Subject: Prewired power distribution for office wall trunking

Hello,

Our installers lose half a day wiring circuits inside wall trunking. We want a prewired distribution board: one three-phase feed plugs in, and six protected single-phase circuits plug out, three toward each end. We expect to sell 5,000 a year as a middle-priced product.

The feed is 230/400 V, 50 Hz, 25 A. Each circuit is 16 A, curve B, 30 mA earth leakage, 10 kA, with live and neutral both switched. The protective devices must be our own make and also fit ordinary 35 mm rails (IEC 60715). They must trip on leakage with the supply neutral lost, and on any fault with the lever held. The front must show which circuit tripped on leakage.

For insulation tests, electricians must be able to part each circuit's neutral from its protective device without removing a wire, and to replace one device without taking the others off.

The trunking bay is 500 mm long, 145 mm wide and 95 mm deep to the lid, with levers and labels in any position. The bay locates the box, and the leads run on into the trunking at both ends. Our separate cover has screws on 397 x 118 mm, seating 29 mm from the back, and a 46 mm window for DIN 43880 fronts. Leads follow IEC 61535, with flat contacts at 10 mm pitch. Plugs get pushed with up to 100 N, and a three-pole lead must not enter the feed inlet.

One person fits it overhead, so keep it under 2.6 kg. It sits indoors in still air at -5 to 40 °C and may give off 35 W at most.

We mould plastics, stamp and form metal, wind coils and assemble, and have a toolroom. Regular suppliers do machining, sheet metal, castings, extrusion, springs, heat treatment, plating, sintering, circuit boards and standard hardware.

Regards,
Product management, installation systems

**Design reasoning**

**What 25 A in and six times 16 A out means**

Six circuits on three phases put two on each phase. Two full circuits would draw 32 A, so the 25 A feed protection limits each pair. The feed wires are 4 mm². At 25 A they lose 0.0175/4 × 25² = 2.7 W per metre; 2.5 mm² would lose 4.4 W. Outgoing wires carry 16 A in 2.5 mm².

The other hard cases are a 10 kA short circuit, 30 mA of leakage without a healthy supply, and a 100 N push on a connector.

**One row across the bay**

Each breaker switches two poles. An arc chute 12.8 mm wide with two 1 mm cheeks takes 14.8 mm, which fits one 17.8 mm module. A single-module breaker would have to halve the chutes, and the bay doesn't demand it. Six double modules take 213.6 mm.

Wiring the breakers straight to the outlets would save the terminals, but then a neutral could only be parted from its breaker by pulling a wire. So sixteen rail terminals stand beside the breakers, and seven have a neutral knife. With end covers the row is 300.8 mm long. Some 35 mm remains at each end between row and connectors for bending wires. The tray is thus 446 mm long, and the inlet's plug latch brings the box to 449 mm.

**Sharing the feed without twelve supply wires**

Separate supplies to six live and six neutral clamps would need twelve wires. Instead four wires enter lower clamps, and a four-bar comb links the rest. Each copper bar is 6.7 × 1.5 mm, or 10 mm². All its forks lie in one plane under the screw heads.

To free a breaker, the comb must move about 12 mm downward. The tray's long walls are therefore only 16 mm high in the middle, below the comb, and rise to 42 mm toward the ends.

**A tray that also insulates**

A 1 mm steel tray would weigh about 0.65 kg, against about 0.25 kg for 2 mm polyamide. It would use up most of the mass in reserve and need earthing. The tray is moulded in flame-retardant PA6-GF30. Windows in its floor let the tool form the wire and rail hooks without slides.

Both end plates come from one mould, so the right one has an unused inlet window, closed by a blanking plug. A rib behind each plate's foot and two buttresses under the inlet take plug forces into the floor. Coding ribs in the inlet's bores stop a three-pole lead.

**Opening while the lever is held**

The lever turns 70° and drives the contact carriers through a 9 mm link. Closed, its crank stands 16° past centre. A rigid link would let a hand hold the contacts shut, so the link ends on a pawl latched by a trip bar. Turn the trip bar and the pawl slips, whatever the lever does.

The carriers turn 21°, of which 6.5° is contact wipe. This leaves 4.5 mm of gap in the line and 4.1 mm in the neutral, which makes first and breaks last. At full wipe the contact spring gives about 12 N at 6.3 mm from the pivot, hence 12 × 6.3/20.5 = 3.7 N at the contact; pivot play takes some of this.

**Three ways to turn one trip bar**

A bimetal handles overload. For short circuits a 7.5-turn coil drives a striker, which turns the trip bar and then knocks the line contact open. The arc runs into twelve steel plates in the line and nine in the neutral.

For leakage, a mains-fed amplifier is easy to make sensitive, but it dies with the neutral. So a ring core alone powers a magnetic relay. Two magnets hold its armature with 4.8 N against a spring: 0.59 N/mm × 7.3 mm = 4.3 N. The core's signal only has to cancel the 0.5 N between them. The price is a nickel-iron circuit that is annealed and lapped. The relay also throws a yellow flag under a window.

The test button sends 230 V/3.3 kΩ = 70 mA past the core.

**Clamps and earth**

Terminals and connectors hold wires with push-in springs. In the connectors these hang on their own contacts, so plastic creep can't relax the grip. Breaker clamps have M5 screws, since the lower ones must take a comb fork as well as a wire. Both earth terminals grip the steel rail with bronze claws, and the rail carries earth to the far end.

**Tools that suit the numbers**

- Tray: 5,000 a year, one open-and-shut mould.
- Breaker shells, partitions and levers: 30,000 of each, moulded with draft; the shells need side cores for their wire mouths.
- Clamp springs and current bars: formed from strip on a multi-slide, so their widths follow strip and their bends lie square to it.
- Arc plates: 126 a box, 630,000 a year, blanked in a progressive die.
- Comb profile: extruded and sawn.
- Rail: roll formed.

Metal pins, rivets, braids, ferrules, magnets, resistors, core cases, sleeving and setting screws are bought.

**Order of assembly**

The breaker's current paths are welded first. The partition then slides over the line conductor by a notch, which a small slide shuts. The line shell is loaded, the partition laid in, the neutral side added, and the case capped and riveted.

The breakers go onto the rail, which then slides under the tray's hooks until a tongue catches its end. The terminals are hung on its upper lip and swung down. Comb, loaded end plates and 35 wires follow.

**Check against the brief**

- Bay 500 × 145 × 95 mm: met. The box is 449 × 130 mm over the inlet's latch, and 82 mm deep with a label flap standing upright, its deepest state.
- Under 2.6 kg: met by estimate, at 2.1 to 2.3 kg; to be weighed.
- 25 A feed, 16 A circuits, curve B: sized for it. The magnetic trip is estimated at 69 to 76 A, against 48 to 80 A for the curve; to be tested. So is the bimetal, which should trip at 1.3 × 16 = 20.8 A, between the standard's 18.1 and 23.2 A.
- 10 kA: to be tested, and the greatest risk. The chutes should build some 380 V and 290 V against a mains peak of 325 V, so the neutral's alone would not do.
- 30 mA: to be tested. Relays set apart from their cores would let go at an estimated 21 to 29 mA over the spread of core permeability, which leaves little margin at the top. So each relay is set together with its own core, to about 22 mA, the middle of the permitted 15 to 30 mA: once the two are wired, and before the neutral shell goes on, the magnets are weakened until the relay lets go at that leakage.
- Trip with the neutral lost: met in principle, as the release has no supply.
- Trip with the lever held, and a leakage flag: missed for a small overload with the lever held partway, otherwise to be tested. The pawl lets go under a held lever once the trip bar has turned 5°. On leakage the flag turns the bar its full 10° with the lever fully on, which leaves 10 - 5 = 5° in reserve. With the lever held where the first contact just touches, less is left. If the flag met the bar 8 mm from its pivot, it would turn it by only about 6° there, and play or wear could use up the last 1°. The bar's peg therefore stands 7.3 mm from the pivot, and the flag turns the bar by about 9°, which leaves 9 - 5 = 4°. At the point of release the flag still gives about 3 N × 6.7 mm = 20 N mm before its own friction, against the 14 N mm that free the pawl. With the lever held where the line contact just touches, an overload of 1.45 × 16 = 23 A would not trip: the bimetal's finger stands 1 mm further off, which asks for 0.3 + 1 + 0.8 + 0.4 = 2.5 mm of bend, and 1.5 × (1.45/1.3)² = 1.9 mm is there. Before release the bimetal must be made to bend about twice as far, with a wider gap to the finger.
- Both poles switched: met.
- Neutral isolation: met, by one knife per circuit.
- Replacing one device: met. All twelve lower screws must be loosened to lower the comb, with the feed unplugged.
- 35 mm rail: missed at the top of its tolerance. The breaker's foot takes 35.2 mm, and IEC 60715 allows 35.3 mm, so the foot of both shells must be widened.
- Cover screws and window: met. The screws stand on 397 × 118 mm and seat at 29 mm; the front is 45 mm high, for a 46 mm window.
- IEC 61535 leads and keying: to be tested with real leads. The five-pole lead needs grooves for the inlet's coding ribs; the buyer has still to be asked whether it has them.
- 100 N on a plug: to be tested. An outlet should give about 0.3 mm, and the high inlet about 1 mm.
- 35 W: to be tested. Breakers should give some 4 W each, 24 W together, before wires and connectors; with these the estimate is 31.2 W.
- -5 to 40 °C: to be tested, above all the relay.
- Middle price: not costed. Making our own breakers at only 30,000 a year, with lapped relay parts, is the weak point.

design.py (build123d, millimetres) builds the pieces and their assembly, and ends with product, the parts list, where each made piece names the folder of its shop programs. Its other words: bodies: what moves as one, the first standing still; joins: how the copies of a body hold; joints: a tree, each at 0 in the pose drawn; stops: copies that meet at the end of a range; loops: pins that close a linkage; followers: pushed along until they touch; springs: their two ends; order: each copy with the way it comes from, and how far; show: about six seconds of the product at work; stands: false if it is held, hung or bolted down; mounted: what a wall, door or bench holds; bends: pressed aside as the other moves; limbs: a latch, tab or flap that bends as part of its piece; yearly: how many are made in a year; spec: the ratings, loads, sizes and flows of such a product; drives: what moves each axis; tools: tool points with their payload; harnesses: wires and cables with their ends, holds and runs, cut to length. Part 1 of 5:

FILE: design.py
"""Prewired plug-in distribution box for wall trunking: a 25 A three-phase inlet, six RCBOs B16 30 mA, six outlets.

What sits on the rail is drawn in the rail's frame: X = v, up from the rail's axis; Y = h, forward from its face; Z along it, to the right.
Tray, end plates and connectors are drawn in the tray's frame: X to the right (on parts of an end, outward); Y = v; Z = d, forward.
"""

from math import acos, asin, atan2, cos, degrees, dist, radians, sin, tan

from build123d import *


SIDES = (1, -1)
CORNERS = [(sx, sv) for sx in SIDES for sv in SIDES]
DRAFT = 0.5
PLAY = 0.05  # round a part in its moulded pocket
CRUSH = 0.09  # by which a pin or tab is larger than its moulded hole

# Tray
TRAY_X, TRAY_V, TRAY_WALL, TRAY_DRAFT = 223, 65, 2, 1  # half sizes at the rim
RIM_D, LOW_RIM_D, RIM_STEP_X = 42, 16, (112, 119)
HIGH_RIBS, LOW_RIBS, RIB_T, TALL_RIB_T = (125, 148, 173), (9.5, 41, 72, 102), 1.2, 1.6
HIGH_RIB_V, LOW_RIB_V, COVER_CATCH_W = (57.2, 60.5), 60, 15  # a high rib's edge at the floor and at the rim
GRID_V, GRID_H, GRID_END = (19, 36), 0.5, 58
BOSS_X, BOSS_V, BOSS_W, BOSS_EDGE, BOSS_STEP = 198.5, 59, 13.5, 54.6, 1.8
BOSS_SEAT_D, BOSS_D, BOSS_BORE, BOSS_HOLE = 29, 37, 7, 2.5
BOSS_WALL, BOSS_CORE_V, BOSS_CORE_D, BOSS_THREAD_L = 1.6, 62.4, 26, 6
WIRE_HOOKS, WALL_HOOKS, HOOK_W, HOOK_D = (0, 18, 33, 63, 87, 111), (49, 78), 4.8, (17, 19)
HOOK_POST, HOOK_TIP, WALL_HOOK_POST, WALL_HOOK_TIP = (47.5, 49.3), 56, (61.6, 63.4), 53
TONGUE_X, TONGUES, TONGUE_SLIT = (-157, -135), [(-29.5, 6, 12), (0, 13, 3.5), (29.5, 6, 12)], 1.3  # v, width and the catch's d
STOP_RIB_V, STOP_RIB_D, STOP_RIB_L = 25.5, 19, (8, 3)  # long at the floor and at the top
TIE_X, TIE_V, TIE_SLOT = 178, 3.5, (8, 1.2)
EJECTORS, EJECTOR_D, EJECTOR_DEPTH = [(156, 56), (212, 58)], 5, 0.1
GROOVE_V, SILL_D = 59.5, 5  # of the end plates
BARB_V, BARB_W, BARB_D = 42, 12, 3.8  # of the end plates
FOOT_RIB_V, FOOT_RIB_D, BUTTRESS_D, BUTTRESS_L = 25, 10.5, 28, (14, 3)  # behind the end plates; long at the floor and at the top
RECESS_X, RECESS_V, RECESS_D = 194, 20.5, 6  # in the back, at each end; the box seats in a cut-out of the trunking and has no fixings of its own

# Rail: IEC 60715 top hat 35 x 7.5
RAIL_W, RAIL_TROUGH, RAIL_H, RAIL_T, RAIL_R, RAIL_X = 35, 27, 7.5, 1, 0.8, 150.5
RAIL_D = TRAY_WALL + GRID_H + RAIL_H
RAIL_SLOT, RAIL_SLOT_PITCH, RAIL_SLOTS = (25, 5.2), 36, 8
RAIL_SHIFT, RAIL_END_PLAY, RAIL_HOOK_D = 5, 0.5, TRAY_WALL + GRID_H + RAIL_T + 0.1  # under the floor hooks
RAIL_HOOK_L, RAIL_HOOK_W, RAIL_HOOK_T, RAIL_HOOK_LEAD = 3, 4, 2.2, (1.2, 0.6)

# End plates and connectors
PLATE_X, END_T, PLATE_V, PLATE_D = 221, 2, 62, 51  # outer face
LIP_CRESTS, LIP_T, BRACE_V, BRACE_D, BRACE_RISE = (1, -4.5), 2, 54, (28.4, 30), 5.5
LIP_MARKS, LIP_MARK_D = (0, 39), 1.2
OUTLET_PITCH, OUTLET_D, INLET_D = 38.5, 17, 40
CONTACT_PITCH, BLOCK_T, BLOCK_RIM, OUTLET_L, INLET_L = 10, 10, 0.3, 35.5, 33
BACK_L, ARM_ROOT, CHAMBER_L, BLOCK_L, LATCH_START, SEAT_L = 4, 12, 18.5, 19.2, 20.9, 23.8  # from the rear face
BACK_WINDOW, PROBE_WINDOW = (1.2, 2.6), (16.6, 18.4)  # from the rear face
OUTLET_SEAMS, BLOCK_SEAM_W = (6.3, 11.5), 0.3  # of the tool's inserts, from the rear face
BLOCK_R, INLET_EJECTORS = 0.3, [(2, 23.8, 1.8), (12, 15, 2.6)]  # the marks' places, from the rear face and the middle, and their diameters
TOWER_D, KEY_W, KEY_Z, KEY_RIB, MATING_PLAY, SHROUD_WALL, SHROUD_R, WEB_Z = 6.4, 3, 3.5, 0.8, 0.15, 0.95, 3, 2.4
FLANGE_T, FLANGE_RIM, FLANGE_Z, RELEASE_HOLE = 2, 2.25, (-7.7, 8.9), (1.3, 2.6)
CUTOUT_RIM, CUTOUT_Z, ARM_BARB, BACK_BARB = 1.2, (-6.2, 8.1), 0.8, 0.4
SNAP_T, ARM_Z, FLANK_Z, STRUT_INSET, STRUT_Z = 1.4, 1.8, 0.6, 2.4, 5.6
BLANK_ARM_L, BLANK_ARM_INSET, BLANK_ARM_Z = 11, 4.2, (-3.7, 5.6)
LATCH_L, LATCH_W, LATCH_Z, LATCH_EYE, LATCH_TAB = 16.6, 13.4, (BLOCK_T / 2, 6.8), (1.9, 11, 6), (0.9, 8)
LATCH_LIFT, LATCH_LEG, LATCH_BARB, LATCH_TILT = 1, (1.4, 1.5), 0.55, 28
CHAMBER_W, CHAMBER_Z, BACK_PLUG_W, BACK_PLATE_T = 8.8, 4, 9.2, 0.8
ENTRY_Y, ENTRY_Z, ENTRY_W, OPENING_W, TOOL_SLOT_Z = 2.5, 1.6, 4.4, 3, (-3.2, -1.2)
ENTRY_DEPTH, TOOL_WEB_L = 3.3, 1.5
BLADE_T, BLADE_W, BLADE_R, BLADE_CRANK, BLADE_SETBACK, EARTH_SETBACK = 1, 4.2, 0.8, (15.5, 16.8), 3.5, 0.5
WIRE_PLATE_W, WIRE_PLATE_END, SOCKET_W, SOCKET_SETBACK = 7.8, 14.5, 4, 4
SOCKET_JAW = [(-11, 0.6, 0.5), (-3, 0.6), (-1.2, 0.4), (0.1, 0.9)]  # from the tip
SPRING_T, SPRING_W, SPRING_NECK, SPRING_TIP = 0.3, 7.6, 4, 13
HANGER_X, HANGER_W, HANGER_Z, HANGER_BAR, LUG_X = (11, 15.5), 8.5, CHAMBER_Z - 0.15, 0.5, (12, WIRE_PLATE_END)  # the spring's sides, and the lugs that they hang on
WIRE_PLATE_Z, SPRING_BED_Z = HANGER_Z - HANGER_BAR - BLADE_T / 2, SPRING_T / 2 - HANGER_Z
PLATE_FLARE = [(BACK_L + 0.1, HANGER_Z - BLADE_T / 2), (7, WIRE_PLATE_Z)]  # leads the wire in
CODING_ANGLES, CODING_R, CODING_W = (225, 315), 2, 1.2  # of the ribs in the inlet's bores

# Comb: four bars of 10 mm2 with forks 12 wide, slot 6, at 17.8; 5.5 of air and 6.4 of creepage between the phases
COMB_X, COMB_V, COMB_H, COMB_CAP = 104.5, (-57.4, -42.3), (21, 36), 1.2
COMB_BAR_V, COMB_RIB_V, COMB_BAR_PITCH, COMB_FINGER = (-56.4, -49.7), -45.3, 3.5, 2.4
FORK_W, FORK_SLOT, FORK_NECK, FORK_FLARE, FORK_TIP = 12, 6, 5.6, (-41.1, -39.1), -30.3
FORK_CRANKS = [(), (-44.2, -42.4), (-43.4, -43.4), (-43.4, -43.4)]  # v of each bar's two bends

# Rail terminals: the open side looks to the left
TERMINAL_PITCH, TERMINAL_FLOOR, TERMINAL_WALL, TERMINAL_H, COVER_T = 5.2, 4.4, 1, 32, 1
SHORT_V, SHORT_ENTRIES, SHORT_TESTS = (-31, 31), [(27.3, 1), (-27.3, -1)], (19.1, -19.1)  # v of each entry, and its outward way
LONG_V, LONG_ENTRIES, LONG_TESTS = (-28.4, 39), [(35.3, 1), (24.4, 1), (-13.8, -1), (-24.7, -1)], (-5.6,)
HEEL_V, HEEL_H, FOOT_WEB, FOOT_RIBS = -26, 6.9, 1, [(27.5, 30.5), (32.5, 36)]  # v at the front and the rear end of each slanted rib
LEG_T, LEG_ROOT, LEG_SLIT, LEG_SOLE, LEG_LUG_V = (0.9, 0.7), 7, 1.2, -3.6, -23  # of the sprung hook, thick at its root and its end
TERMINAL_HOOK_V, TERMINAL_TILT, TERMINAL_LIFT = 16.4, 6, 1.5  # it is hooked on at that angle, from so far above
ENTRY_D, TEST_D, TEST_H = 4.4, 2, 25
FUNNEL_TAPER, CELL_ROOF, WIRE_BORE = 18, 22, 3.2
BRIDGE_SHAFTS, MARKER_V, MARKER_H = [(1.2, 5.2), (-3.9, 0.1)], (6.3, 17), 2.5
MARKER_GROOVE, MARKER_BARB, MARKER_CATCH_H = 5, 0.35, 30.2
CURRENT_BAR_H, CURRENT_BAR_T, CURRENT_BAR_Z, CLAMP_FACE, CLAMP_TAB_H = 9.5, 1, (0.1, 4.35), 1.7, 21.5
CLAMP_T, CLAMP_LOOP, CLAMP_LEG, CLAMP_PEG, LOOP_ROOF = 0.4, (-6, 22.5), 7.3, 2.4, (24.6, 25.6)  # from the entry's axis
HEEL_LEAN, LEG_LEAN, TIP_LEAN = 4, 5, 80  # of the spring's three straights, from the wire's axis
PUSHER_S, PUSHER_STEM, PUSHER_TOE, PUSHER_TRAVEL = (-6, -2.8), -3.8, [(-3.2, 16.4), (-2.7, 15.6), (-2.2, 15.3, 0.2)], 2.7
CLAMP_R, PUSHER_FOOT = 4.5 * CLAMP_T, PUSHER_TOE[-1][:2]
CLAMP_HEEL = (CLAMP_LOOP[0] - CLAMP_R / cos(radians(HEEL_LEAN)) + (CLAMP_LOOP[1] - CURRENT_BAR_H - 0.6) * tan(radians(HEEL_LEAN)), CURRENT_BAR_H + 0.6)
CLAMP_W, CLAMP_TONGUE_H, BAR_NOTCH, BRIDGE_SLOT, PUSHER_KNEE, PUSHER_LUG_H = 4, 8.2, 1, (2.6, 1), 21.5, (29.4, 30.4)
KNIFE_AXIS, KNIFE_PIN, KNIFE_SWING, KNIFE_SLOT, KNIFE_NECK = (-10.8, 21), 2.4, 30, (-17, -4.8), 2.4
KNIFE_BAY = (-18.7, 6.4)  # its lower end and its floor
KNIFE_GAP, KNIFE_LAP, KNIFE_H, KNIFE_ROOT, KNIFE_T, KNIFE_TONGUE, KNIFE_PRELOAD = (-10, -6), 1.5, (8.4, 18.9), 16.5, 0.5, 2.5, 0.25
COVER_PEGS, COVER_PEG_D = [(-23.5, 5), (23.5, 5)], 2
EARTH_FOOT_Z, EARTH_STEM_V, EARTH_ARM_H, EARTH_CLAW_V, EARTH_GRIP, EARTH_BARB = (0.1, 2.1), 2, (5.2, 7.2), 19.4, 0.3, 0.2

# Ferrules, DIN 46228-4, crimped square
FERRULE_L, COLLAR_FLOOR = 12, 1.5  # the wire's insulation ends on the collar's floor
FERRULE_SIZES = {"Ferrule": (2.2, 4.4, 6.5), "Feed ferrule": (2.7, 4.8, 8)}  # for 2.5 and 4 mm2: side, the collar's bore and its length

# Breaker: case
MODULE = 17.8
BREAKERS = 6
POLE = MODULE / 2  # the line pole lies at -Z, the neutral pole at +Z
CASE_Z, FLOOR_Z, PARTITION_Z = 17.7, 16.4, 0.6
CASE_V, CASE_BACK, CASE_WALL = 42, -5, 1.5
BACK_SLOPE = (26, 2.6)  # from that v the back rises so far, so that the breaker swings 10 degrees on its hook and lifts off
SHOULDER_H, STEP_H, STEP_V, RAMP_V = 44, 45.5, 27.5, (-30.3, -28.5)
NOSE_V, NOSE_H, CAP_WALL = 22.5, 60, 1.2  # DIN 43880 nose
FOOT_V, FOOT_SLOT, HOOK_V = 17.6, 1.2, 16  # IEC 60715 foot
RIVET_D, RIVET_GRIP, RIVET_BORE = 2.5, 34, 5.4
RIVETS = [(27, 37), (-26.6, 43), (35, 3.5), (-24.5, 12)]
SCREW_V, SCREW_HOLES = 34.5, (6, 6.6)  # upper, lower
SEAL_HOLES, SEAL_Z, SEAL_GROOVE = [(28.9, 1.6), (23.9, 1.2), (-23.9, 1.6), (-29, 1.4)], 7.9, (1.8, 0.4)  # v and diameter, for sealable terminal covers
SEAL_FLOORS, LEDGE_H, CAP_SILL = (43.3, 44.3, 44.3, 43.8), 43.3, (-20, 45.3)  # h of the holes' floors and under the ledges; the sill's edge and top
MOUTH_H, MOUTH_W = (10, 17.4), 8.6
VENT_H, VENT_W = (2.2, 6.2), 10
CAP_BARB_Z, CAP_TOE_H, CAP_CATCH_H, CAP_BARB, CAP_RIB_V = 5.6, 42.8, 44.3, 0.6, (7, 14)
LEVER_SLOT_V, LOCK_NOTCH = (-7.2, 6), (1.4, 14.4, 0.5)
BEVEL_L, BEVEL_START, BEVELS = 3.6, 1, {1: (1.1, 9.3, 2.7), -1: (0.4, 7, 1.5)}  # at the upper and the lower edge: depth, outer end and flare
GRIP_V, GRIP_Z, GRIP_DEPTH, PRY_NOTCH = (-40, -38.8), 10.5, 0.6, (2.4, 0.5)
SEAM, COUPLING_D, KNOCKOUT_V, KNOCKOUT_HOLES = 0.4, 4.4, (-18.6, -7.2), [(-10, 51.5), (-15.8, 51.5), (15.8, 53)]  # for an auxiliary switch on the left
CLAW_RECESS = (18, 50, 55.5)  # for that switch's claw: from v, between two h
KNOCKOUT_SLOT = (-19.5, 50, 57)  # for the blade that breaks the knock-out: from v, between two h
WINDOW_V, WINDOW_Z, WINDOW_R, WINDOW_TAPER = (-11.2, -8.8), (3.2, 13.7), 0.4, 5
BUTTON_V, BUTTON_Z, BUTTON_TRAVEL, COLLAR_H = (-21.3, -17.1), (3.2, 14.7), 1.6, 55.4
FLAP_AXIS, FLAP_PIN, FLAP_W, FLAP_TOP, FLAP_SWING = (-20.3, 60.7), 1.3, 17, -8.8, 120
FLAP_FLATS = 1  # across the hinge pins
KNUCKLE_W, KNUCKLE_Z = 3, (6.7, 8.2)  # from the flap's middle
CLIP_H, CLIP_Z, CLIP_TAIL_Z, CLIP_TRAVEL = (-4, -FOOT_SLOT), 11.5, 4, 2
CLIP_SEAT, CLIP_BED_V, CLIP_TAIL_V, CLIP_SPRING_Z = (-33, -31.7), -25, -45.5, -1.3

# Breaker: ribs and seats in the shells
CAGE_FLOOR_H, BAR_SEAT_H, SCREW_KEEPER, CAP_LEDGE_V, ARM_STOP = (7.8, 9), (20.3, 31.5), 6.2, 24, (16, 2)  # the stop's radius and diameter
SEAT_Z, CHUTE_LIP, YOKE_BED_V, YOKE_STOP_H, YOKE_BACK_H, YOKE_KEEPER_H = 6, 4, (-19, -8), (29.2, 32), (29, 39.5), (32, 40)
SHIELD_H, SHIELD_FOOT, RUNNER_PAD, CORE_SHIELD_H = 28, (19.5, 8), 3.5, 24.5
RELAY_STOP_H, CRADLE_V, CRADLE_Z, CONTACT_BACK_H, LEAF_REST_V, LEAF_KEEPER_V = (41, 43.6), -15.6, 7.4, (19.3, 22.8), (5, 8), (14.5, 17.5)

# Breaker: lift clamps that take a wire in the cage and a comb fork under the head
SCREW_D, SCREW_PITCH, SCREW_L, HEAD_D, HEAD_H = 5, 0.8, 12, 9, 4
HEAD_R, HEAD_SLOT, RECESS_DEPTH, SCREW_NECK = 1.5, (1, 1.3), 2.6, 1.5
CAGE_T, CAGE_W, CAGE_L, CAGE_WINDOW, CAGE_SHUT = 2, 12, 8.2, 9.6, 0.1  # shut, its rounded corners bear on the jaw
BAR_T, BAR_R, BAR_HOLE, BAR_WEB, CHAMBER_V = 1.5, 1.2, 5.3, 27.3, 28.3
JAW_T, JAW_W, BAR_END = 3, 6.8, 40.3
BAR_H = (17.3, 33)
FORK_T, FORK_PLAY = 1.5, 0.8  # a screw that is backed out opens 2.3 for the fork
CAGE_H = (BAR_H[0], BAR_H[0] + CAGE_WINDOW)

# Breaker: toggle mechanism
LEVER_AXIS, DRUM_D, DRUM_W, LEVER_SWING = (0, 56.5), 12.4, 8, 70
PADDLE_PIN_R, PADDLE_PIN_D, PADDLE_PIN_L, PADDLE_W, PADDLE_R = 9.5, 1.5, 16, 17.2, 15
PADDLE_ROOT, PADDLE_WAIST, PADDLE_TIP, PADDLE_SINK_D, TOGGLE_NECK, TOGGLE_CORE, TOGGLE_CORE_R = DRUM_D / 2 + 0.25, (2.6, 11.3), 1.6, 3.4, 3.2, 2.6, 3.6
CRANK, CRANK_OFF, LINK_L, LINK_D, LINK_Z = 4.5, 27, 9, 1.5, -1.5  # on, the crank stands 16 degrees past centre and holds 2.3 N at the paddle
CARRIER_AXIS, LINK_RADIUS, WIPE, TRIP_SWING = (8, 42.5), 7.6, 6.5, 10  # the play of the pivots takes 3 degrees of the wipe, and leaves 1.2 at the contact
PIN_D, LEVER_PIN_L, CARRIER_PIN_L, HUB_D = 2, 32, 20, 5
PAWL_AXIS, TIE_PIN, TRIP_PEG, CATCH_H, CATCH_SLOPE, PAWL_BACK = (7.3, 6.3), (7, 10.2), (-7.3, 0), 7, 8, 8.6  # from the carrier's axis, contacts closed
PAWL_T, PAWL_W, PAWL_LIFT, CATCH_W, TRIP_HUB = 1, 4.5, 10, 0.6, 4.4  # switched off, the pawl lifts 1.2 clear of its catch, of which the pivots' play leaves 0.7
CARRIER_Z, TRIP_Z, FINGER_Z = (4.9, 7.1), (-4.8, -2.7), (-3.7, -1.7)
ARM_T, ARM_W, ARM_L, ARM_EYE, ARM_SPRING_V = 2, 4, 23, 8.6, 6.3
STRIKE_LUG = (-5.2, -3.7, -9, -6)
FINGER_HEEL, FINGER_TIP, FINGER_KEEPER, FINGER_T, TRIP_ARM_H = (9.2, -1.3), (11, 8.5), [(10.5, 7), (9.4, 7)], 1.4, (-2, 0.2)
LATCH_SPRING_AT = (-3.7, -6.5, -3.5)
LATCH_SPIGOT, LATCH_CUP = (1.3, 1.4, 1, 1.2), (1, 2.8, 1)  # length, width at root and tip, thickness; depth, width, cheek
MAIN_SPRING_AT = (-5.7, 35.6, 5.7)
TORSION_D, TORSION_WIRE, TORSION_COILS, TORSION_TIP, TORSION_Z = 5.2, 0.35, 5, 1.2, (-16.3, -14.1)
TORSION_LEGS = [(310, -3.3), (240, 6)]  # where each leg leaves the coil, and how far along it its peg stands
PEG_D, CARRIER_STOP, LEVER_TOUCH = 1.6, (2.2, 3.4), 27  # the first contact touches at that angle of the lever
RESET_D, RESET_WIRE, RESET_PITCH, RESET_START, RESET_SWEEP, RESET_ARBOR = 6, 0.9, 0.95, 55, 6 * 360 + 225, 4.6
RESET_REST, RESET_KNEE, RESET_PEG, RESET_PEG_D = 5, 2.4, (2.5, 51.7), 2  # along its fixed and its hooked leg; the open carrier's peg
RESET_KEEPER_V, RESET_END_PLAY = (1.6, 3.5), 0.3

# Breaker: contacts, overcurrent releases and arc chutes
CONDUCTOR_D = 1.8
COIL_H, COIL_R, COIL_PITCH, COIL_TURNS, COIL_LEAD = 35, 5, 1.95, 7.5, 4
YOKE_T, YOKE_W, YOKE_V, YOKE_TOP = 1.2, 12, (-24, -4), 43.2
TUBE_D, TUBE_BORE, TUBE_COLLAR, TUBE_END = 8.2, 6.3, 9.2, -27
POLE_L, POLE_SPIGOT, POLE_BORE, POLE_HEAD = 5, 4.6, 2.1, (5.4, 0.4)
STRIKER_D, STRIKER_BACK, STRIKER_PIN_D, STRIKER_SOCKET, STRIKER_COLLAR = 5.7, -26, 1.8, 3, (4.8, 1.2)
STRIKER_RUN, STRIKER_HIT, STRIKER_TRAVEL = 0.8, 2, 2.7  # to the trip bar, to the contact arm and to the pole; the pivots' play adds 0.4 to the first
CONTACT_T, CONTACT_W, CONTACT_H, CONTACT_TAB_H, TIP = 1.2, 6, 22, 25.9, (1, 4)
CONTACT_TAB_V, HORN_KNEE, HORN = (-1.5, 2.5), (0.4, 17.6), (3.8, 130)  # the horn's length and angle
NEUTRAL_LEAD = 0.4  # the neutral makes first and breaks last
CHUTE_V, CHUTE_BASE, CHUTE_W, CHEEK_END, PLATE_NOTCH = (-20, -3.2), 2.7, 12.8, -5, (7.2, 8)
PLATE_T, PLATE_PITCH, PLATE_FIRST, PLATE_TAB, CHEEK_T = 0.8, 1.6, 3.7, (-17, -9), 1
PLATES = {-1: 12, 1: 9}  # of the line pole and of the neutral: some 380 and 290 V of arc against the mains' peak of 325
RUNNER_T, RUNNER_W, RUNNER_RAMP, RUNNER_DIP = 1, 10, (3, 12.5, 17.3), (17, 4.2)  # it rises from v to v, to that h; then it dips at that v to that h
BIMETAL_V, BIMETAL_H, BIMETAL_Z, BIMETAL_ROOT = (20, 21), (6.5, 53.5), (-9.7, -1.7), 17.5
SETTING_H, SETTING_D, SETTING_PITCH, SETTING_L, KEY_HOLE = 12.5, 3, 0.5, 6, 2.5
FRAME_T, FRAME_V, FRAME_H, FRAME_Z, FRAME_ARM_Z = 2, (18.3, 25), (17, 32), (-14.4, -3.9), -11.4  # v of its toe and its back; h of its shoulder and its arm's end
FRAME_TENONS = [(7, 10), (FRAME_H[1] - 3, FRAME_H[1])]
BRAID_T, BRAID_Z, BRAID_WELD, BRAID_LOOP = 0.8, (7.3, 11.3), (-12.5, -5.8), (18, 37.8)
LINE_BRAID_END, NEUTRAL_BRAID_END, RUNNER_BRAID_H = 31.5, (30.8, 26), (14.3, 18.6, 20.6, 25.5)

# Breaker: leakage release and test circuit
CORE_AT, CORE_D, CORE_BORE, CORE_L, CORE_R, CORE_WALL, WINDING_T = (-15.15, 27.9, 8.5), 14.8, 7.4, 10.8, 0.5, 0.35, 0.3  # over the core's case
SECONDARY_ENDS = (0, 5.5)
PRIMARY_Z, CONDUCTOR_R, SLEEVE_D, SLEEVE_LAP, NEUTRAL_CRANK_V = CORE_AT[2], 2.5, 2.6, 3.5, (-8.5, -3.5)
LEAD_V, LEAD_SLOPE, LEAD_JOG, LEAD_L = -23, 25, 17.5, 25.5
CROSSING_D, SLIDE_LAP, SLIDE_LIP = 3.6, 0.7, 0.8
RELAY_H, RELAY_Z, RELAY_V, RELAY_WALL = 47.7, 8.5, (-18.5, -5.7), 0.8  # v of the yoke's back and of its pole faces
RELAY_T, RELAY_W, RELAY_SHOE, MAGNET = 1, 5, (5.2, 10.2), (3, 4)
POLE_STOCK, SEAM_MICRONS = 0.05, 3  # lapped off each joint of the magnet system; the copper in its seam
BOBBIN_V, WINDING_V, BOBBIN_WALL, WINDING_BUILD = -17.4, (-15.4, -11.7), 0.6, 1.8
COIL_PINS, COIL_PIN_W, COIL_PIN_HOLES = [(-16.5, 43.4), (-16.5, 47.9)], 0.5, (0.62, 0.8)  # square posts; their holes in the bobbin and in the board
COIL_PIN_Z, PIN_BLOCK_Z = (10.4, 15.4), (9.4, 12.4)
PLUNGER_W, PLUNGER_WINDOW, PLUNGER_TIP = 5.8, (4.7, 4), 1.4
FLAG_AXIS, FLAG_PEG, FLAG_HUB, FLAG_SWING, FLAG_Z = (-10, 37.7), 2.5, 5, 13, (0.7, 2.3)
FLAG_W, FLAG_BLADE_W, FLAG_BLADE_R, FLAG_STOP_R, THROW_PEG_D, RESET_PLAY = 2.4, 4.2, (19.5, 20.8), 17, 2, 0.3
LEAF_T, LEAF_H, LEAF_Z, LEAF_V, LEAF_TAG_H, LEAF_POST_H = 0.5, 53.7, (11.5, 15.8), (-20.6, 19.5), 44, (46.5, 51.5)
LEAF_END_Z, LEAF_WIDE_V, LEAF_TAPER = (LEAF_Z[0], 13.5), (-12, 17.5), 4  # both its ends are narrow
BUTTON_FOOT, LEAF_LIFT, TEST_LEAD_AT, TEST_LEAD_HOLE = 1.6, 0.3, (23.3, 40), 2
CUTOFF_LINE, CUTOFF_T, CUTOFF_Z, CUTOFF_TOE, CUTOFF_POST = [(1, 46), (6.25, 28)], 0.3, (-15.8, -12.3), (2.3, -8.1), (1.5, 6.5)  # the pegs are placed along the line
RESISTOR_H, RESISTOR_Z, RESISTOR_D, RESISTOR_LEAD = (32.2, 38.7), 13.3, 2.5, 0.6
RESISTOR_TAIL_H, RESISTOR_JOG_H, TEST_CONTACT_V, TEST_CONTACT_Z = (18.5, 23, 28), (39.5, 42), (-20.6, -17.6), 12.8
SECONDARY_TURNS, RELAY_TURNS, RELAY_OHMS = 120, 1000, 100
BOARD_T, BOARD_R, BOARD_TAB = 1, 1, (-12.2, 37.5)  # the tab's corner

# Coil springs: outside diameter, wire, fitted length, free length, active coils
CONTACT_SPRING = (3.5, 0.55, 5.8, 7, 5)  # 3 to 3.6 N on the closed contact
MAIN_SPRING = (4.2, 0.5, 11.7, 15.5, 11)  # 26 N mm hold the carrier on its stop; closed, it and the reset spring give 85
LATCH_SPRING = (2.4, 0.22, 5, 6.8, 7)
STRIKER_SPRING = (2.7, 0.22, 7.7, 11.6, 10)
RELAY_SPRING = (3.7, 0.38, 5.2, 12.5, 8.5)  # 4.3 N against the magnets' 4.8
CLIP_SPRING = (2.4, 0.3, 9.2, 12, 11)
FRICTION_SPRING = (3.4, 0.3, 5, 7, 4)  # 1.2 N on the flag's hub


# ---------------------------------------------------------------- Sketches and features

ACROSS_V = Plane.YZ  # sketch in Y and Z, extruded along X
ACROSS_H = Plane.ZX  # sketch in Z and X, extruded along Y


def polar(radius, angle, about=(0, 0)):
    return about[0] + radius * cos(radians(angle)), about[1] + radius * sin(radians(angle))


def bearing(start, end):
    return degrees(atan2(end[1] - start[1], end[0] - start[0]))


def turned(point, angle, to=(0, 0), about=(0, 0)):
    """A point turned about a centre, with that centre then carried to another place."""
    return polar(dist(point[:2], about), bearing(about, point) + angle, to)


def about(middle, width):
    return middle - width / 2, middle + width / 2


def wider(span, by):
    return span[0] - by, span[1] + by


def mid(span):
    return (span[0] + span[1]) / 2


def bent_line(corners, close=False):
    """Lines through (point, radius) corners, each corner rounded by its own radius."""
    points, stops = [Vector(p) for p, _ in corners], []
    for k, (point, (_, radius)) in enumerate(zip(points, corners)):
        if radius:
            back, on = (points[k - 1] - point).normalized(), (points[(k + 1) % len(points)] - point).normalized()
            half = radians(back.get_angle(on)) / 2
            crown = point + (back + on).normalized() * (radius / sin(half) - radius)
            stops.append([point + back * (radius / tan(half)), crown, point + on * (radius / tan(half))])
        else:
            stops.append([point])
    with BuildLine() as line:
        for stop, following in zip(stops, stops[1:] + stops[:close]):
            if len(stop) == 3:
                ThreePointArc(*stop)
            if (following[0] - stop[-1]).length > 1e-6:
                Line(stop[-1], following[0])
    return line.wire()


def outline(*corners):
    """A polygon; a third number rounds that corner."""
    edge = bent_line([(c[:2], c[2] if len(c) > 2 else 0) for c in corners], close=True)
    with BuildSketch() as sketch:
        make_face(edge.edges())
    return sketch.sketch


def both_ends(*corners):
    """An outline and its mirror image across the sketch's upright axis."""
    return [outline(*[(end * c[0], *c[1:]) for c in corners]) for end in SIDES]


def rect(x0, x1, y0, y1, radius=0):
    return outline((x0, y0, radius), (x1, y0, radius), (x1, y1, radius), (x0, y1, radius))


def disc(at, diameter):
    with BuildSketch() as sketch:
        with Locations(tuple(at)):
            Circle(diameter / 2)
    return sketch.sketch


def hexagon(at, across):
    return outline(*[polar(across / 2 / cos(radians(30)), angle, at) for angle in range(0, 360, 60)])


def slot(start, end, width):
    with BuildSketch() as sketch:
        with Locations((mid((start[0], end[0])), mid((start[1], end[1])))):
            SlotCenterToCenter(dist(start, end), width, rotation=bearing(start, end))
    return sketch.sketch


def merged(*shapes, less=()):
    with BuildSketch() as sketch:
        add(list(shapes))
        if less:
            add(list(less), mode=Mode.SUBTRACT)
    return sketch.sketch


def strip(path, thickness, radius):
    """The section of a strip that is bent along a centre line, with one inside radius."""
    sides = []
    for side in (1, -1):
        corners = []
        for k, point in enumerate(path):
            before = bearing(path[k - 1], point) if k else bearing(point, path[1])
            after = bearing(point, path[k + 1]) if k < len(path) - 1 else before
            turn = (after - before + 180) % 360 - 180
            corner = polar(side * thickness / 2 / cos(radians(turn / 2)), before + turn / 2 + 90, point)
            corners.append((*corner, (radius if turn * side > 0 else radius + thickness) if turn else 0))
        sides.append(corners)
    return outline(*sides[0], *reversed(sides[1]))


def loop_corner(centre, radius, start, sweep):
    """Where the tangents meet at the ends of an arc that runs clockwise from an angle."""
    return polar(radius / cos(radians(sweep / 2)), start - sweep / 2, centre)


def pad(sketches, start, end, draft=0, plane=Plane.XY, mode=Mode.ADD):
    """Extrudes sketches from one level of a plane to another; with draft they narrow on the way."""
    level = plane.offset(start)
    way = level.z_dir * (1 if end > start else -1)
    faces = [level * face for sketch in (sketches if isinstance(sketches, list) else [sketches]) for face in sketch.faces()]
    faces = [face if face.normal_at().dot(way) > 0 else -face for face in faces]
    if draft:
        add([tapered(face, way * abs(end - start), draft) for face in faces], mode=mode)
    else:
        extrude(faces, amount=abs(end - start), dir=way, mode=mode)


def tapered(face, way, angle):
    with BuildPart() as prism:
        extrude(face, amount=way.length, dir=way.normalized())
        walls = [f for f in prism.faces() if abs(f.normal_at().dot(way.normalized())) < 0.5]
        draft(walls, Plane(face.center(), z_dir=way), angle)
    return prism.solid()


def pocket(sketches, start, end, draft=0, plane=Plane.XY):
    pad(sketches, start, end, draft, plane, Mode.SUBTRACT)


def turn(*profile):
    """Revolves (radius, z) corners about Z."""
    revolve(Plane.XZ * outline(*profile), Axis.Z)


def round_wire(path, diameter):
    sweep(Plane(path @ 0, z_dir=path % 0) * disc((0, 0), diameter), path)


def wire_line(points, radius):
    return bent_line([(p, radius if 0 < k < len(points) - 1 else 0) for k, p in enumerate(points)])


def bent_wire(points, diameter, radius):
    round_wire(wire_line(points, radius), diameter)


def ring(outer, bore, start, end):
    with BuildPart() as piece:
        pad(merged(disc((0, 0), outer), less=[disc((0, 0), bore)]), start, end)
    return piece.part


def coil_spring(sizes):
    outer, wire, length = sizes[:3]
    return ring(outer, outer - 2 * wire, 0, length)


# ---------------------------------------------------------------- Tray, end plates and rail

SLOT_X = [(k - (RAIL_SLOTS - 1) / 2) * RAIL_SLOT_PITCH for k in range(RAIL_SLOTS)]
RAIL_HOOK_X = [x - RAIL_SLOT[0] / 2 + 1 + RAIL_END_PLAY for x in SLOT_X[1:]]
ROW_X = BREAKERS * MODULE + 8 * TERMINAL_PITCH + 2 * COVER_T


def mirrored(places):
    return sorted({side * place for place in places for side in SIDES})


def wall_v(d):
    """The outside of a long wall at depth d."""
    return TRAY_V - (RIM_D - d) * tan(radians(TRAY_DRAFT))


FLOOR_V = wall_v(0) - TRAY_WALL - 1


def rim_cutout():
    return outline((-RIM_STEP_X[1], RIM_D), (-RIM_STEP_X[0], LOW_RIM_D), (RIM_STEP_X[0], LOW_RIM_D), (RIM_STEP_X[1], RIM_D))


def catch_window():
    """Where the tool comes through the floor to form the cover catch."""
    with BuildPart() as piece:
        pad(rect(*about(0, COVER_CATCH_W + 0.4), FLOOR_V - 1, FLOOR_V + 1.2), 0, LOW_RIM_D - TRAY_WALL, DRAFT)
    return piece.part


def wire_hook_windows():
    return ([rect(*about(x, HOOK_W + 0.2), HOOK_POST[1], HOOK_TIP + 0.5) for x in mirrored(WIRE_HOOKS)]
            + [rect(*about(x, HOOK_W + 0.2), WALL_HOOK_TIP - 0.5, WALL_HOOK_POST[0]) for x in mirrored(WALL_HOOKS)])


def rail_hook_windows():
    """Where the tool comes through the floor to form each hook's underside and lead-in."""
    (run, rise), nose = RAIL_HOOK_LEAD, [x - RAIL_SHIFT for x in RAIL_HOOK_X]
    with BuildPart() as piece:
        pad([outline((x, 0), (x + RAIL_SHIFT, 0), (x + RAIL_SHIFT, RAIL_HOOK_D), (x + run, RAIL_HOOK_D), (x, RAIL_HOOK_D + rise)) for x in nose], *about(0, RAIL_HOOK_W + 0.4), plane=Plane.XZ)
    return piece.part


def barb_windows():
    return [rect(side * (PLATE_X - 0.8), side * (PLATE_X + 0.7), *about(v, BARB_W)) for side in SIDES for v in mirrored([BARB_V])]


def back_recesses():
    with BuildPart() as piece:
        pad([rect(side * RECESS_X, side * (TRAY_X + 2), -RECESS_V, RECESS_V) for side in SIDES], 0, RECESS_D, TRAY_DRAFT)
    return piece.part


def boss_hollows():
    with BuildPart() as piece:
        pad([rect(*about(sx * BOSS_X, BOSS_W - 2 * BOSS_WALL), sv * (BOSS_EDGE + BOSS_WALL), sv * BOSS_CORE_V, 0.6) for sx, sv in CORNERS], 0, BOSS_CORE_D, DRAFT)
        # A rib gives the cover's screw two diameters of thread
        pocket([rect(*about(x, BOSS_HOLE + 2 * BOSS_WALL), -TRAY_V, TRAY_V) for x in mirrored([BOSS_X])], BOSS_CORE_D, BOSS_SEAT_D - BOSS_THREAD_L, DRAFT)
    return piece.part


def long_wall():
    """The upper wall with its ribs, bosses, plate grooves and cover catch."""
    foot, rim, (toe, crest) = FLOOR_V, TRAY_V - TRAY_WALL + 0.4, HIGH_RIB_V
    with BuildPart() as piece:
        pad(outline((foot - 1, 0), (wall_v(0), 0, 2.5), (TRAY_V, RIM_D), (rim, RIM_D), (foot + 0.6, TRAY_WALL, 0.8), (foot - 1, TRAY_WALL)), -TRAY_X, TRAY_X, plane=Plane.YZ)
        pocket(rim_cutout(), -TRAY_V - 1, -GRID_END, plane=Plane.XZ)
        for x in mirrored(HIGH_RIBS):
            pad(rect(*about(x, TALL_RIB_T), toe, rim + 0.5), TRAY_WALL, RIM_D, DRAFT)
            pocket(outline((toe, TRAY_WALL), (crest, RIM_D), (toe, RIM_D)), *about(x, 2 * TALL_RIB_T), plane=Plane.YZ)
        pad([rect(*about(x, RIB_T), LOW_RIB_V, rim) for x in mirrored(LOW_RIBS)], TRAY_WALL, LOW_RIM_D, DRAFT)
        # The bar under which the cover catches, over its core window
        pad(rect(*about(0, COVER_CATCH_W), foot + 0.2, rim), LOW_RIM_D - TRAY_WALL, LOW_RIM_D)
        add(catch_window(), mode=Mode.SUBTRACT)
        for side in SIDES:
            pad(rect(*about(side * BOSS_X, BOSS_W), BOSS_EDGE, rim + 0.5), TRAY_WALL, BOSS_D, DRAFT)
            pocket(rect(*about(side * BOSS_X, BOSS_W + 2), BOSS_EDGE - 1, BOSS_EDGE + BOSS_STEP), BOSS_D, BOSS_SEAT_D, DRAFT)
            pad(rect(side * (PLATE_X - END_T - 1.8), side * (PLATE_X - END_T), GROOVE_V - 0.5, rim + 0.5), TRAY_WALL, RIM_D, DRAFT)
            pad(rect(side * (PLATE_X + 0.1), side * (TRAY_X + 1), GROOVE_V - 2, rim + 0.5), TRAY_WALL, RIM_D, DRAFT)
            pocket(outline((GROOVE_V - 2, TRAY_WALL), (GROOVE_V, RIM_D), (GROOVE_V - 3, RIM_D)), side * PLATE_X, side * (TRAY_X + 1), plane=Plane.YZ)
    return piece.part


def inlet_buttresses():
    """They stand under the inlet, each side of the middle outlet, and take the push of the feed's plug into the floor."""
    face, step = END_T - PLATE_X, RECESS_D + TRAY_WALL
    toe, crest = (face + length for length in BUTTRESS_L)
    with BuildPart() as piece:
        pad([rect(toe, face, *about(v, TALL_RIB_T)) for v in about(0, OUTLET_PITCH)], step, BUTTRESS_D, DRAFT)
        pocket(outline((toe, step), (toe, BUTTRESS_D), (crest, BUTTRESS_D)), -GRID_END, GRID_END, plane=Plane.XZ)
    return piece.part


def make_tray():
    grid, lean = TRAY_WALL + GRID_H, RIM_D * tan(radians(DRAFT))
    with BuildPart() as piece:
        pad(rect(-TRAY_X, TRAY_X, -FLOOR_V, FLOOR_V), 0, TRAY_WALL)
        pad([rect(*about(x, RIB_T), -GRID_END, GRID_END) for x in mirrored(HIGH_RIBS + LOW_RIBS)], TRAY_WALL, grid)
        pad([rect(-RECESS_X, RECESS_X, *about(v, RIB_T)) for v in mirrored(GRID_V)], TRAY_WALL, grid)
        pad([rect(side * (PLATE_X + 0.1), side * TRAY_X, -GRID_END, GRID_END) for side in SIDES], TRAY_WALL, SILL_D)
        pocket(barb_windows(), 0, BARB_D, DRAFT)
        pocket([disc((sx * x, sv * v), EJECTOR_D) for x, v in EJECTORS for sx, sv in CORNERS], TRAY_WALL, TRAY_WALL - EJECTOR_DEPTH)
        # The floor steps forward over the recess at each end
        pad([rect(side * (RECESS_X - TRAY_WALL), side * (TRAY_X + 1), *about(0, 2 * (RECESS_V + TRAY_WALL))) for side in SIDES], TRAY_WALL, RECESS_D + TRAY_WALL, TRAY_DRAFT)
        # A rib behind each end plate's foot takes the push of the plugs
        pad([rect(side * (PLATE_X - END_T - TALL_RIB_T), side * (PLATE_X - END_T), -FOOT_RIB_V, FOOT_RIB_V) for side in SIDES], TRAY_WALL, FOOT_RIB_D, DRAFT)
        add(inlet_buttresses())
        add(back_recesses(), mode=Mode.SUBTRACT)
        wall = long_wall()
        add([wall, wall.rotate(Axis.Z, 180)])
        pocket(both_ends((TRAY_X - lean, 0), (TRAY_X + 2, 0), (TRAY_X + 2, RIM_D), (TRAY_X, RIM_D)), -TRAY_V - 1, TRAY_V + 1, plane=Plane.XZ)
        # Cover bosses, cored from behind
        add(boss_hollows(), mode=Mode.SUBTRACT)
        pocket([disc((sx * BOSS_X, sv * BOSS_V), BOSS_BORE) for sx, sv in CORNERS], BOSS_D, BOSS_SEAT_D, DRAFT)
        pocket([disc((sx * BOSS_X, sv * BOSS_V), BOSS_HOLE) for sx, sv in CORNERS], BOSS_SEAT_D, BOSS_SEAT_D - BOSS_THREAD_L)
        # Wire hooks, each over its core window
        pad([rect(*about(x, HOOK_W), HOOK_POST[0], HOOK_POST[1] + 0.5) for x in mirrored(WIRE_HOOKS)]
            + [rect(*about(x, HOOK_W), WALL_HOOK_POST[0] - 0.5, WALL_HOOK_POST[1]) for x in mirrored(WALL_HOOKS)], TRAY_WALL, HOOK_D[0], DRAFT)
        pocket(wire_hook_windows(), 0, HOOK_D[0], DRAFT)
        for places, root, tip in ((WIRE_HOOKS, HOOK_POST[0] + 0.2, HOOK_TIP), (WALL_HOOKS, WALL_HOOK_POST[1] - 0.2, WALL_HOOK_TIP)):
            pad([outline((left, root), (right, root), (right, tip, 1.2), (left, tip, 1.2)) for left, right in (about(x, HOOK_W - 0.4) for x in mirrored(places))], *HOOK_D)
        pocket([rect(*about(sx * TIE_X, TIE_SLOT[0]), *about(sv * TIE_V, TIE_SLOT[1])) for sx, sv in CORNERS], 0, grid)
        # Hooks that hold the rail at the left ends of its slots
        pad([rect(x, x + RAIL_HOOK_L, *about(0, RAIL_HOOK_W)) for x in RAIL_HOOK_X], TRAY_WALL, RAIL_HOOK_D)
        pad([rect(x - RAIL_SHIFT + 0.2, x + RAIL_HOOK_L, *about(0, RAIL_HOOK_W)) for x in RAIL_HOOK_X], RAIL_HOOK_D, RAIL_HOOK_D + RAIL_HOOK_T, DRAFT)
        add(rail_hook_windows(), mode=Mode.SUBTRACT)
        # Sprung tongues: the middle one catches the rail's end, the outer ones stand against the first terminal's cover
        tip, root = TONGUE_X
        pocket([merged(rect(tip - TONGUE_SLIT, root, *about(v, width + 2 * TONGUE_SLIT)), less=[rect(tip, root, *about(v, width))]) for v, width, _ in TONGUES], 0, grid)
        for v, _, height in TONGUES:
            catch = -ROW_X - PLAY / 2 if v else -RAIL_X - RAIL_END_PLAY
            pad(rect(tip + 0.5, catch, *about(v, TRAY_WALL)), TRAY_WALL, height, DRAFT)
            pocket(outline((tip + 0.5, TRAY_WALL), (catch - 1.5, height), (tip + 0.5, height)), *about(-v, TRAY_WALL), plane=Plane.XZ)
        # Ribs that stop the row of terminals
        for v in mirrored([STOP_RIB_V]):
            toe, crest = (ROW_X + length for length in STOP_RIB_L)
            pad(rect(ROW_X, toe, *about(v, TALL_RIB_T)), TRAY_WALL, STOP_RIB_D, DRAFT)
            pocket(outline((toe, TRAY_WALL), (toe, STOP_RIB_D), (crest, STOP_RIB_D)), *about(-v, 2 * TALL_RIB_T), plane=Plane.XZ)
    return piece.part


def cutout(poles, v, d):
    return rect(*about(v, poles * CONTACT_PITCH + 2 * CUTOUT_RIM), d + CUTOUT_Z[0], d + CUTOUT_Z[1])


def make_end_plate():
    """Drawn from its outer face. The lip, a lens in plan, meets the cover; a brace between the windows leads the push of the plugs to the tray's grooves."""
    lip_v, lean, (outer, inner) = PLATE_V - 0.5, (RIM_D - TRAY_WALL) * tan(radians(DRAFT)), LIP_CRESTS
    with BuildSketch() as lip:
        with BuildLine():
            ThreePointArc((0.3, -lip_v), (outer, 0), (0.3, lip_v))
            Line((0.3, lip_v), (-END_T - 0.3, lip_v))
            ThreePointArc((-END_T - 0.3, lip_v), (inner, 0), (-END_T - 0.3, -lip_v))
            Line((-END_T - 0.3, -lip_v), (0.3, -lip_v))
        make_face()
    with BuildSketch() as brace:
        with BuildLine():
            ThreePointArc((-END_T, -BRACE_V), (-END_T - BRACE_RISE, 0), (-END_T, BRACE_V))
            Line((-END_T, BRACE_V), (-END_T, -BRACE_V))
        make_face()
    step_v, step_d = RECESS_V + TRAY_WALL + 0.1, RECESS_D + TRAY_WALL + PLAY
    half = [(step_v, step_d), (step_v, TRAY_WALL), (PLATE_V - 0.3, TRAY_WALL, 1), (PLATE_V, RIM_D), (lip_v, RIM_D), (lip_v, PLATE_D, 1.5)]
    shape = outline(*half, *[(-c[0], *c[1:]) for c in reversed(half)])
    with BuildPart() as piece:
        pad(rect(*about(0, 2 * PLATE_V), *BRACE_D), -END_T, -END_T - BRACE_RISE - 1, TRAY_DRAFT, Plane.YZ)
        pad(brace.sketch, *wider(BRACE_D, 1), mode=Mode.INTERSECT)
        pad(shape, -END_T, 0, plane=Plane.YZ)
        pad(lip.sketch, PLATE_D - LIP_T, PLATE_D)
        pocket(merged(rect(-PLATE_V, PLATE_V, PLATE_D - LIP_T, PLATE_D), less=[shape]), inner, outer, plane=Plane.YZ)
        pocket([disc((-END_T / 2, v), LIP_MARK_D) for v in mirrored(LIP_MARKS)], PLATE_D, PLATE_D - EJECTOR_DEPTH)
        # Wedges that fill the tray's drafted grooves
        for side in SIDES:
            pad(outline((-END_T, TRAY_WALL), (0, TRAY_WALL), (lean, RIM_D), (-END_T - lean, RIM_D)), side * GROOVE_V, side * lip_v, plane=Plane.XZ)
        pocket([cutout(3, k * OUTLET_PITCH, OUTLET_D) for k in (-1, 0, 1)] + [cutout(5, 0, INLET_D)], -END_T, 0, plane=Plane.YZ)
        # Barbs that snap into the tray's sill
        for v in mirrored([BARB_V]):
            pad(outline((0, TRAY_WALL + 0.2), (0.6, BARB_D - PLAY), (0, BARB_D - PLAY)), *about(v, BARB_W - 0.4), plane=Plane.XZ)
    return piece.part


def make_rail():
    side, lip, back = (RAIL_TROUGH - RAIL_T) / 2, -RAIL_T / 2, RAIL_T / 2 - RAIL_H
    with BuildPart() as piece:
        pad(strip([(-RAIL_W / 2, lip), (-side, lip), (-side, back), (side, back), (side, lip), (RAIL_W / 2, lip)], RAIL_T, RAIL_R), -RAIL_X, RAIL_X)
        reach = (RAIL_SLOT[0] - RAIL_SLOT[1]) / 2
        pocket([slot((x - reach, 0), (x + reach, 0), RAIL_SLOT[1]) for x in SLOT_X], -RAIL_H, 0, plane=ACROSS_H)
    return piece.part


# ---------------------------------------------------------------- Connectors, drawn from the end plate's outer face; IEC 61535, pitch 10


def pole_places(poles):
    return [(k - (poles - 1) / 2) * CONTACT_PITCH for k in range(poles)]


def both_sides(*corners):
    return [outline(*[(x, side * y) for x, y in corners]) for side in SIDES]


def flange(poles):
    with BuildPart() as piece:
        pad(rect(*about(0, poles * CONTACT_PITCH + 2 * FLANGE_RIM), *FLANGE_Z, 1.5), 0, FLANGE_T, plane=Plane.YZ)
    return piece.part


def keyed(y, grow):
    """The section of a socket tower with its key, or of what goes round it."""
    return merged(disc((y, 0), TOWER_D + 2 * grow), rect(*about(y, KEY_W + 2 * grow), 0, KEY_Z + grow))


def release_holes(poles):
    half, (width, height) = poles * CONTACT_PITCH / 2, RELEASE_HOLE
    return [rect(side * half, side * (half + width), *about(mid((ARM_Z, BLOCK_T / 2)), height)) for side in SIDES]


def latch_slot():
    return rect(*about(0, LATCH_W + 0.2), LATCH_Z[0] - 0.6, LATCH_Z[1] + LATCH_LIFT)

def connector_frame(poles, length):
    """Contact block and flange, tied by two struts and two flanks. Over each flank an arm springs out behind the end plate."""
    half, top, catch = poles * CONTACT_PITCH / 2, BLOCK_T / 2, -END_T - PLAY
    root, neck, rim = ARM_ROOT - length, BLOCK_L - length, half + BLOCK_RIM
    strut, edge, tip = about(half - STRUT_INSET, RIB_T), half + CUTOUT_RIM - 0.1, half + CUTOUT_RIM + ARM_BARB
    with BuildPart() as piece:
        add(flange(poles))
        for face, crest, window in zip((-top, top), (-STRUT_Z, STRUT_Z), wider(CUTOUT_Z, -0.1)):
            pad(outline((-length, -rim, BLOCK_R), (neck, -rim), (neck, rim), (-length, rim, BLOCK_R)), 0, face, DRAFT)
            pad([rect(neck - 1, 1, side * strut[0], side * strut[1]) for side in SIDES], 0, crest, DRAFT)
            pad([rect(-END_T, 1, side * strut[0], side * strut[1]) for side in SIDES], 0, window, DRAFT)
        pad(both_sides((root, half - 0.8), (1, half - 0.8), (1, edge), (-5, edge), (root, half + 0.2)), FLANK_Z, -top, DRAFT)
        # The slit that frees each arm runs out in the block's face
        pocket([rect(neck, neck + 1, side * strut[1], side * tip) for side in SIDES], top, FLANK_Z)
        pad(both_sides((root, half + 0.2 - SNAP_T), (catch, tip - SNAP_T), (catch, tip), (-5, tip), (root, half + 0.2)), ARM_Z, top)
        pocket(both_sides((root, strut[1]), (neck, strut[1]), (neck, strut[1] + 1.2), (root, strut[1] + 0.5)), top, top - 0.4)
    return piece.part


def latch_seat(length):
    """Two posts between the poles for the latch's legs, and a stop behind its tab."""
    neck, stop = BLOCK_L - length, LATCH_START - LATCH_TAB[0] - PLAY - length
    for side in SIDES:
        pad([rect(neck - 1, SEAT_L - length, *about(y, LATCH_LEG[1] + 1.9)) for y in about(0, CONTACT_PITCH)], 0, side * BLOCK_T / 2, DRAFT)
    pad(rect(neck - 1, SEAT_L - length - 0.2, -CONTACT_PITCH, CONTACT_PITCH), -WEB_Z, WEB_Z)
    pad(rect(neck - 0.5, stop, *about(0, LATCH_TAB[1])), 0, BLOCK_T / 2 + 0.8, DRAFT)


def leg_slots(length):
    """Longer below, which leaves a ledge for the barbs of the latch's legs."""
    start, end = BLOCK_L - length, LATCH_START + LATCH_LEG[0] + 0.1 - length
    with BuildPart() as piece:
        for side, ledge in zip(SIDES, (0, LATCH_BARB + PLAY)):
            pad([rect(start, end + ledge, *about(y, LATCH_LEG[1] + 0.2)) for y in about(0, CONTACT_PITCH)], side * STRUT_Z, 0, DRAFT)
    return piece.part


def chambers(poles, length):
    """One a pole. Their walls run back between the plugs of the back: 7.4 of air and 8 of creepage lie between the poles."""
    places, seat, height = pole_places(poles), BACK_PLUG_W + 2 * PLAY, about(0, 2 * CHAMBER_Z)
    with BuildPart() as piece:
        pad(rect(*about(0, 2 * places[-1] + seat), *height), -length, BACK_PLATE_T - length, plane=Plane.YZ)
        pad([rect(*about(y, seat), *height) for y in places], -length, BACK_L - length, plane=Plane.YZ)
        pad([rect(*about(y, CHAMBER_W), *height) for y in places], BACK_L - length, CHAMBER_L - length, DRAFT, Plane.YZ)
    return piece.part


def connector_hollows(poles, length):
    """Chambers, windows for the back's barbs and for a test probe, and the openings in the flange."""
    places = pole_places(poles)
    add(chambers(poles, length), mode=Mode.SUBTRACT)
    pocket([rect(start - length, end - length, *about(y, OPENING_W)) for y in places for start, end in (BACK_WINDOW, PROBE_WINDOW)], BLOCK_T / 2, CHAMBER_Z - 0.5)
    add(leg_slots(length), mode=Mode.SUBTRACT)
    pocket([latch_slot(), *release_holes(poles)], FLANGE_T, 0, plane=Plane.YZ)


def plug_room():
    """The section that the shroud of an outgoing plug takes."""
    grow = MATING_PLAY + SHROUD_WALL
    reach = TOWER_D / 2 + grow + PLAY
    end, top = CONTACT_PITCH + reach, KEY_Z + grow
    return outline((-end, -reach), (end, -reach), (end, top, SHROUD_R), (-end, top, SHROUD_R))


def plug_slots():
    """Where the plug's blades enter the sockets: they lie along the row, as the inlet's do."""
    with BuildPart() as piece:
        pad([rect(*about(y, BLADE_W + 0.4), *about(0, BLADE_T + 0.5)) for y in pole_places(3)], FLANGE_T, -12, DRAFT, Plane.YZ)
    return piece.part


def make_outlet_body():
    """A finger-proof tower with two key ribs stands free round each socket, over a floor; live metal ends 5.5 behind its face."""
    neck, places, crest = BLOCK_L - OUTLET_L, pole_places(3), FLANGE_T - 0.5
    with BuildPart() as piece:
        add(connector_frame(3, OUTLET_L))
        pad(rect(neck - 1, 1, *about(0, 3 * CONTACT_PITCH)), 0, -STRUT_Z, DRAFT)
        pocket(plug_room(), FLANGE_T, neck - 0.1, DRAFT, Plane.YZ)
        pad([disc((y, 0), TOWER_D) for y in places], neck - 0.1, crest, DRAFT, Plane.YZ)
        pad([rect(*about(rib, KEY_RIB + 0.15), WEB_Z - 0.5, KEY_Z) for y in places for rib in about(y, KEY_W - KEY_RIB)], neck - 0.1, crest - 1, DRAFT, Plane.YZ)
        latch_seat(OUTLET_L)
        connector_hollows(3, OUTLET_L)
        pocket([rect(*about(y, BLADE_T + 0.5), *about(0, SOCKET_W + 0.6)) for y in places], neck - 1, 0.2 - SOCKET_SETBACK, DRAFT, Plane.YZ)
        add(plug_slots(), mode=Mode.SUBTRACT)
        pocket([rect(*about(x - OUTLET_L, BLOCK_SEAM_W), *about(0, OUTLET_PITCH)) for x in OUTLET_SEAMS], BLOCK_T / 2, BLOCK_T / 2 - EJECTOR_DEPTH)
    return piece.part
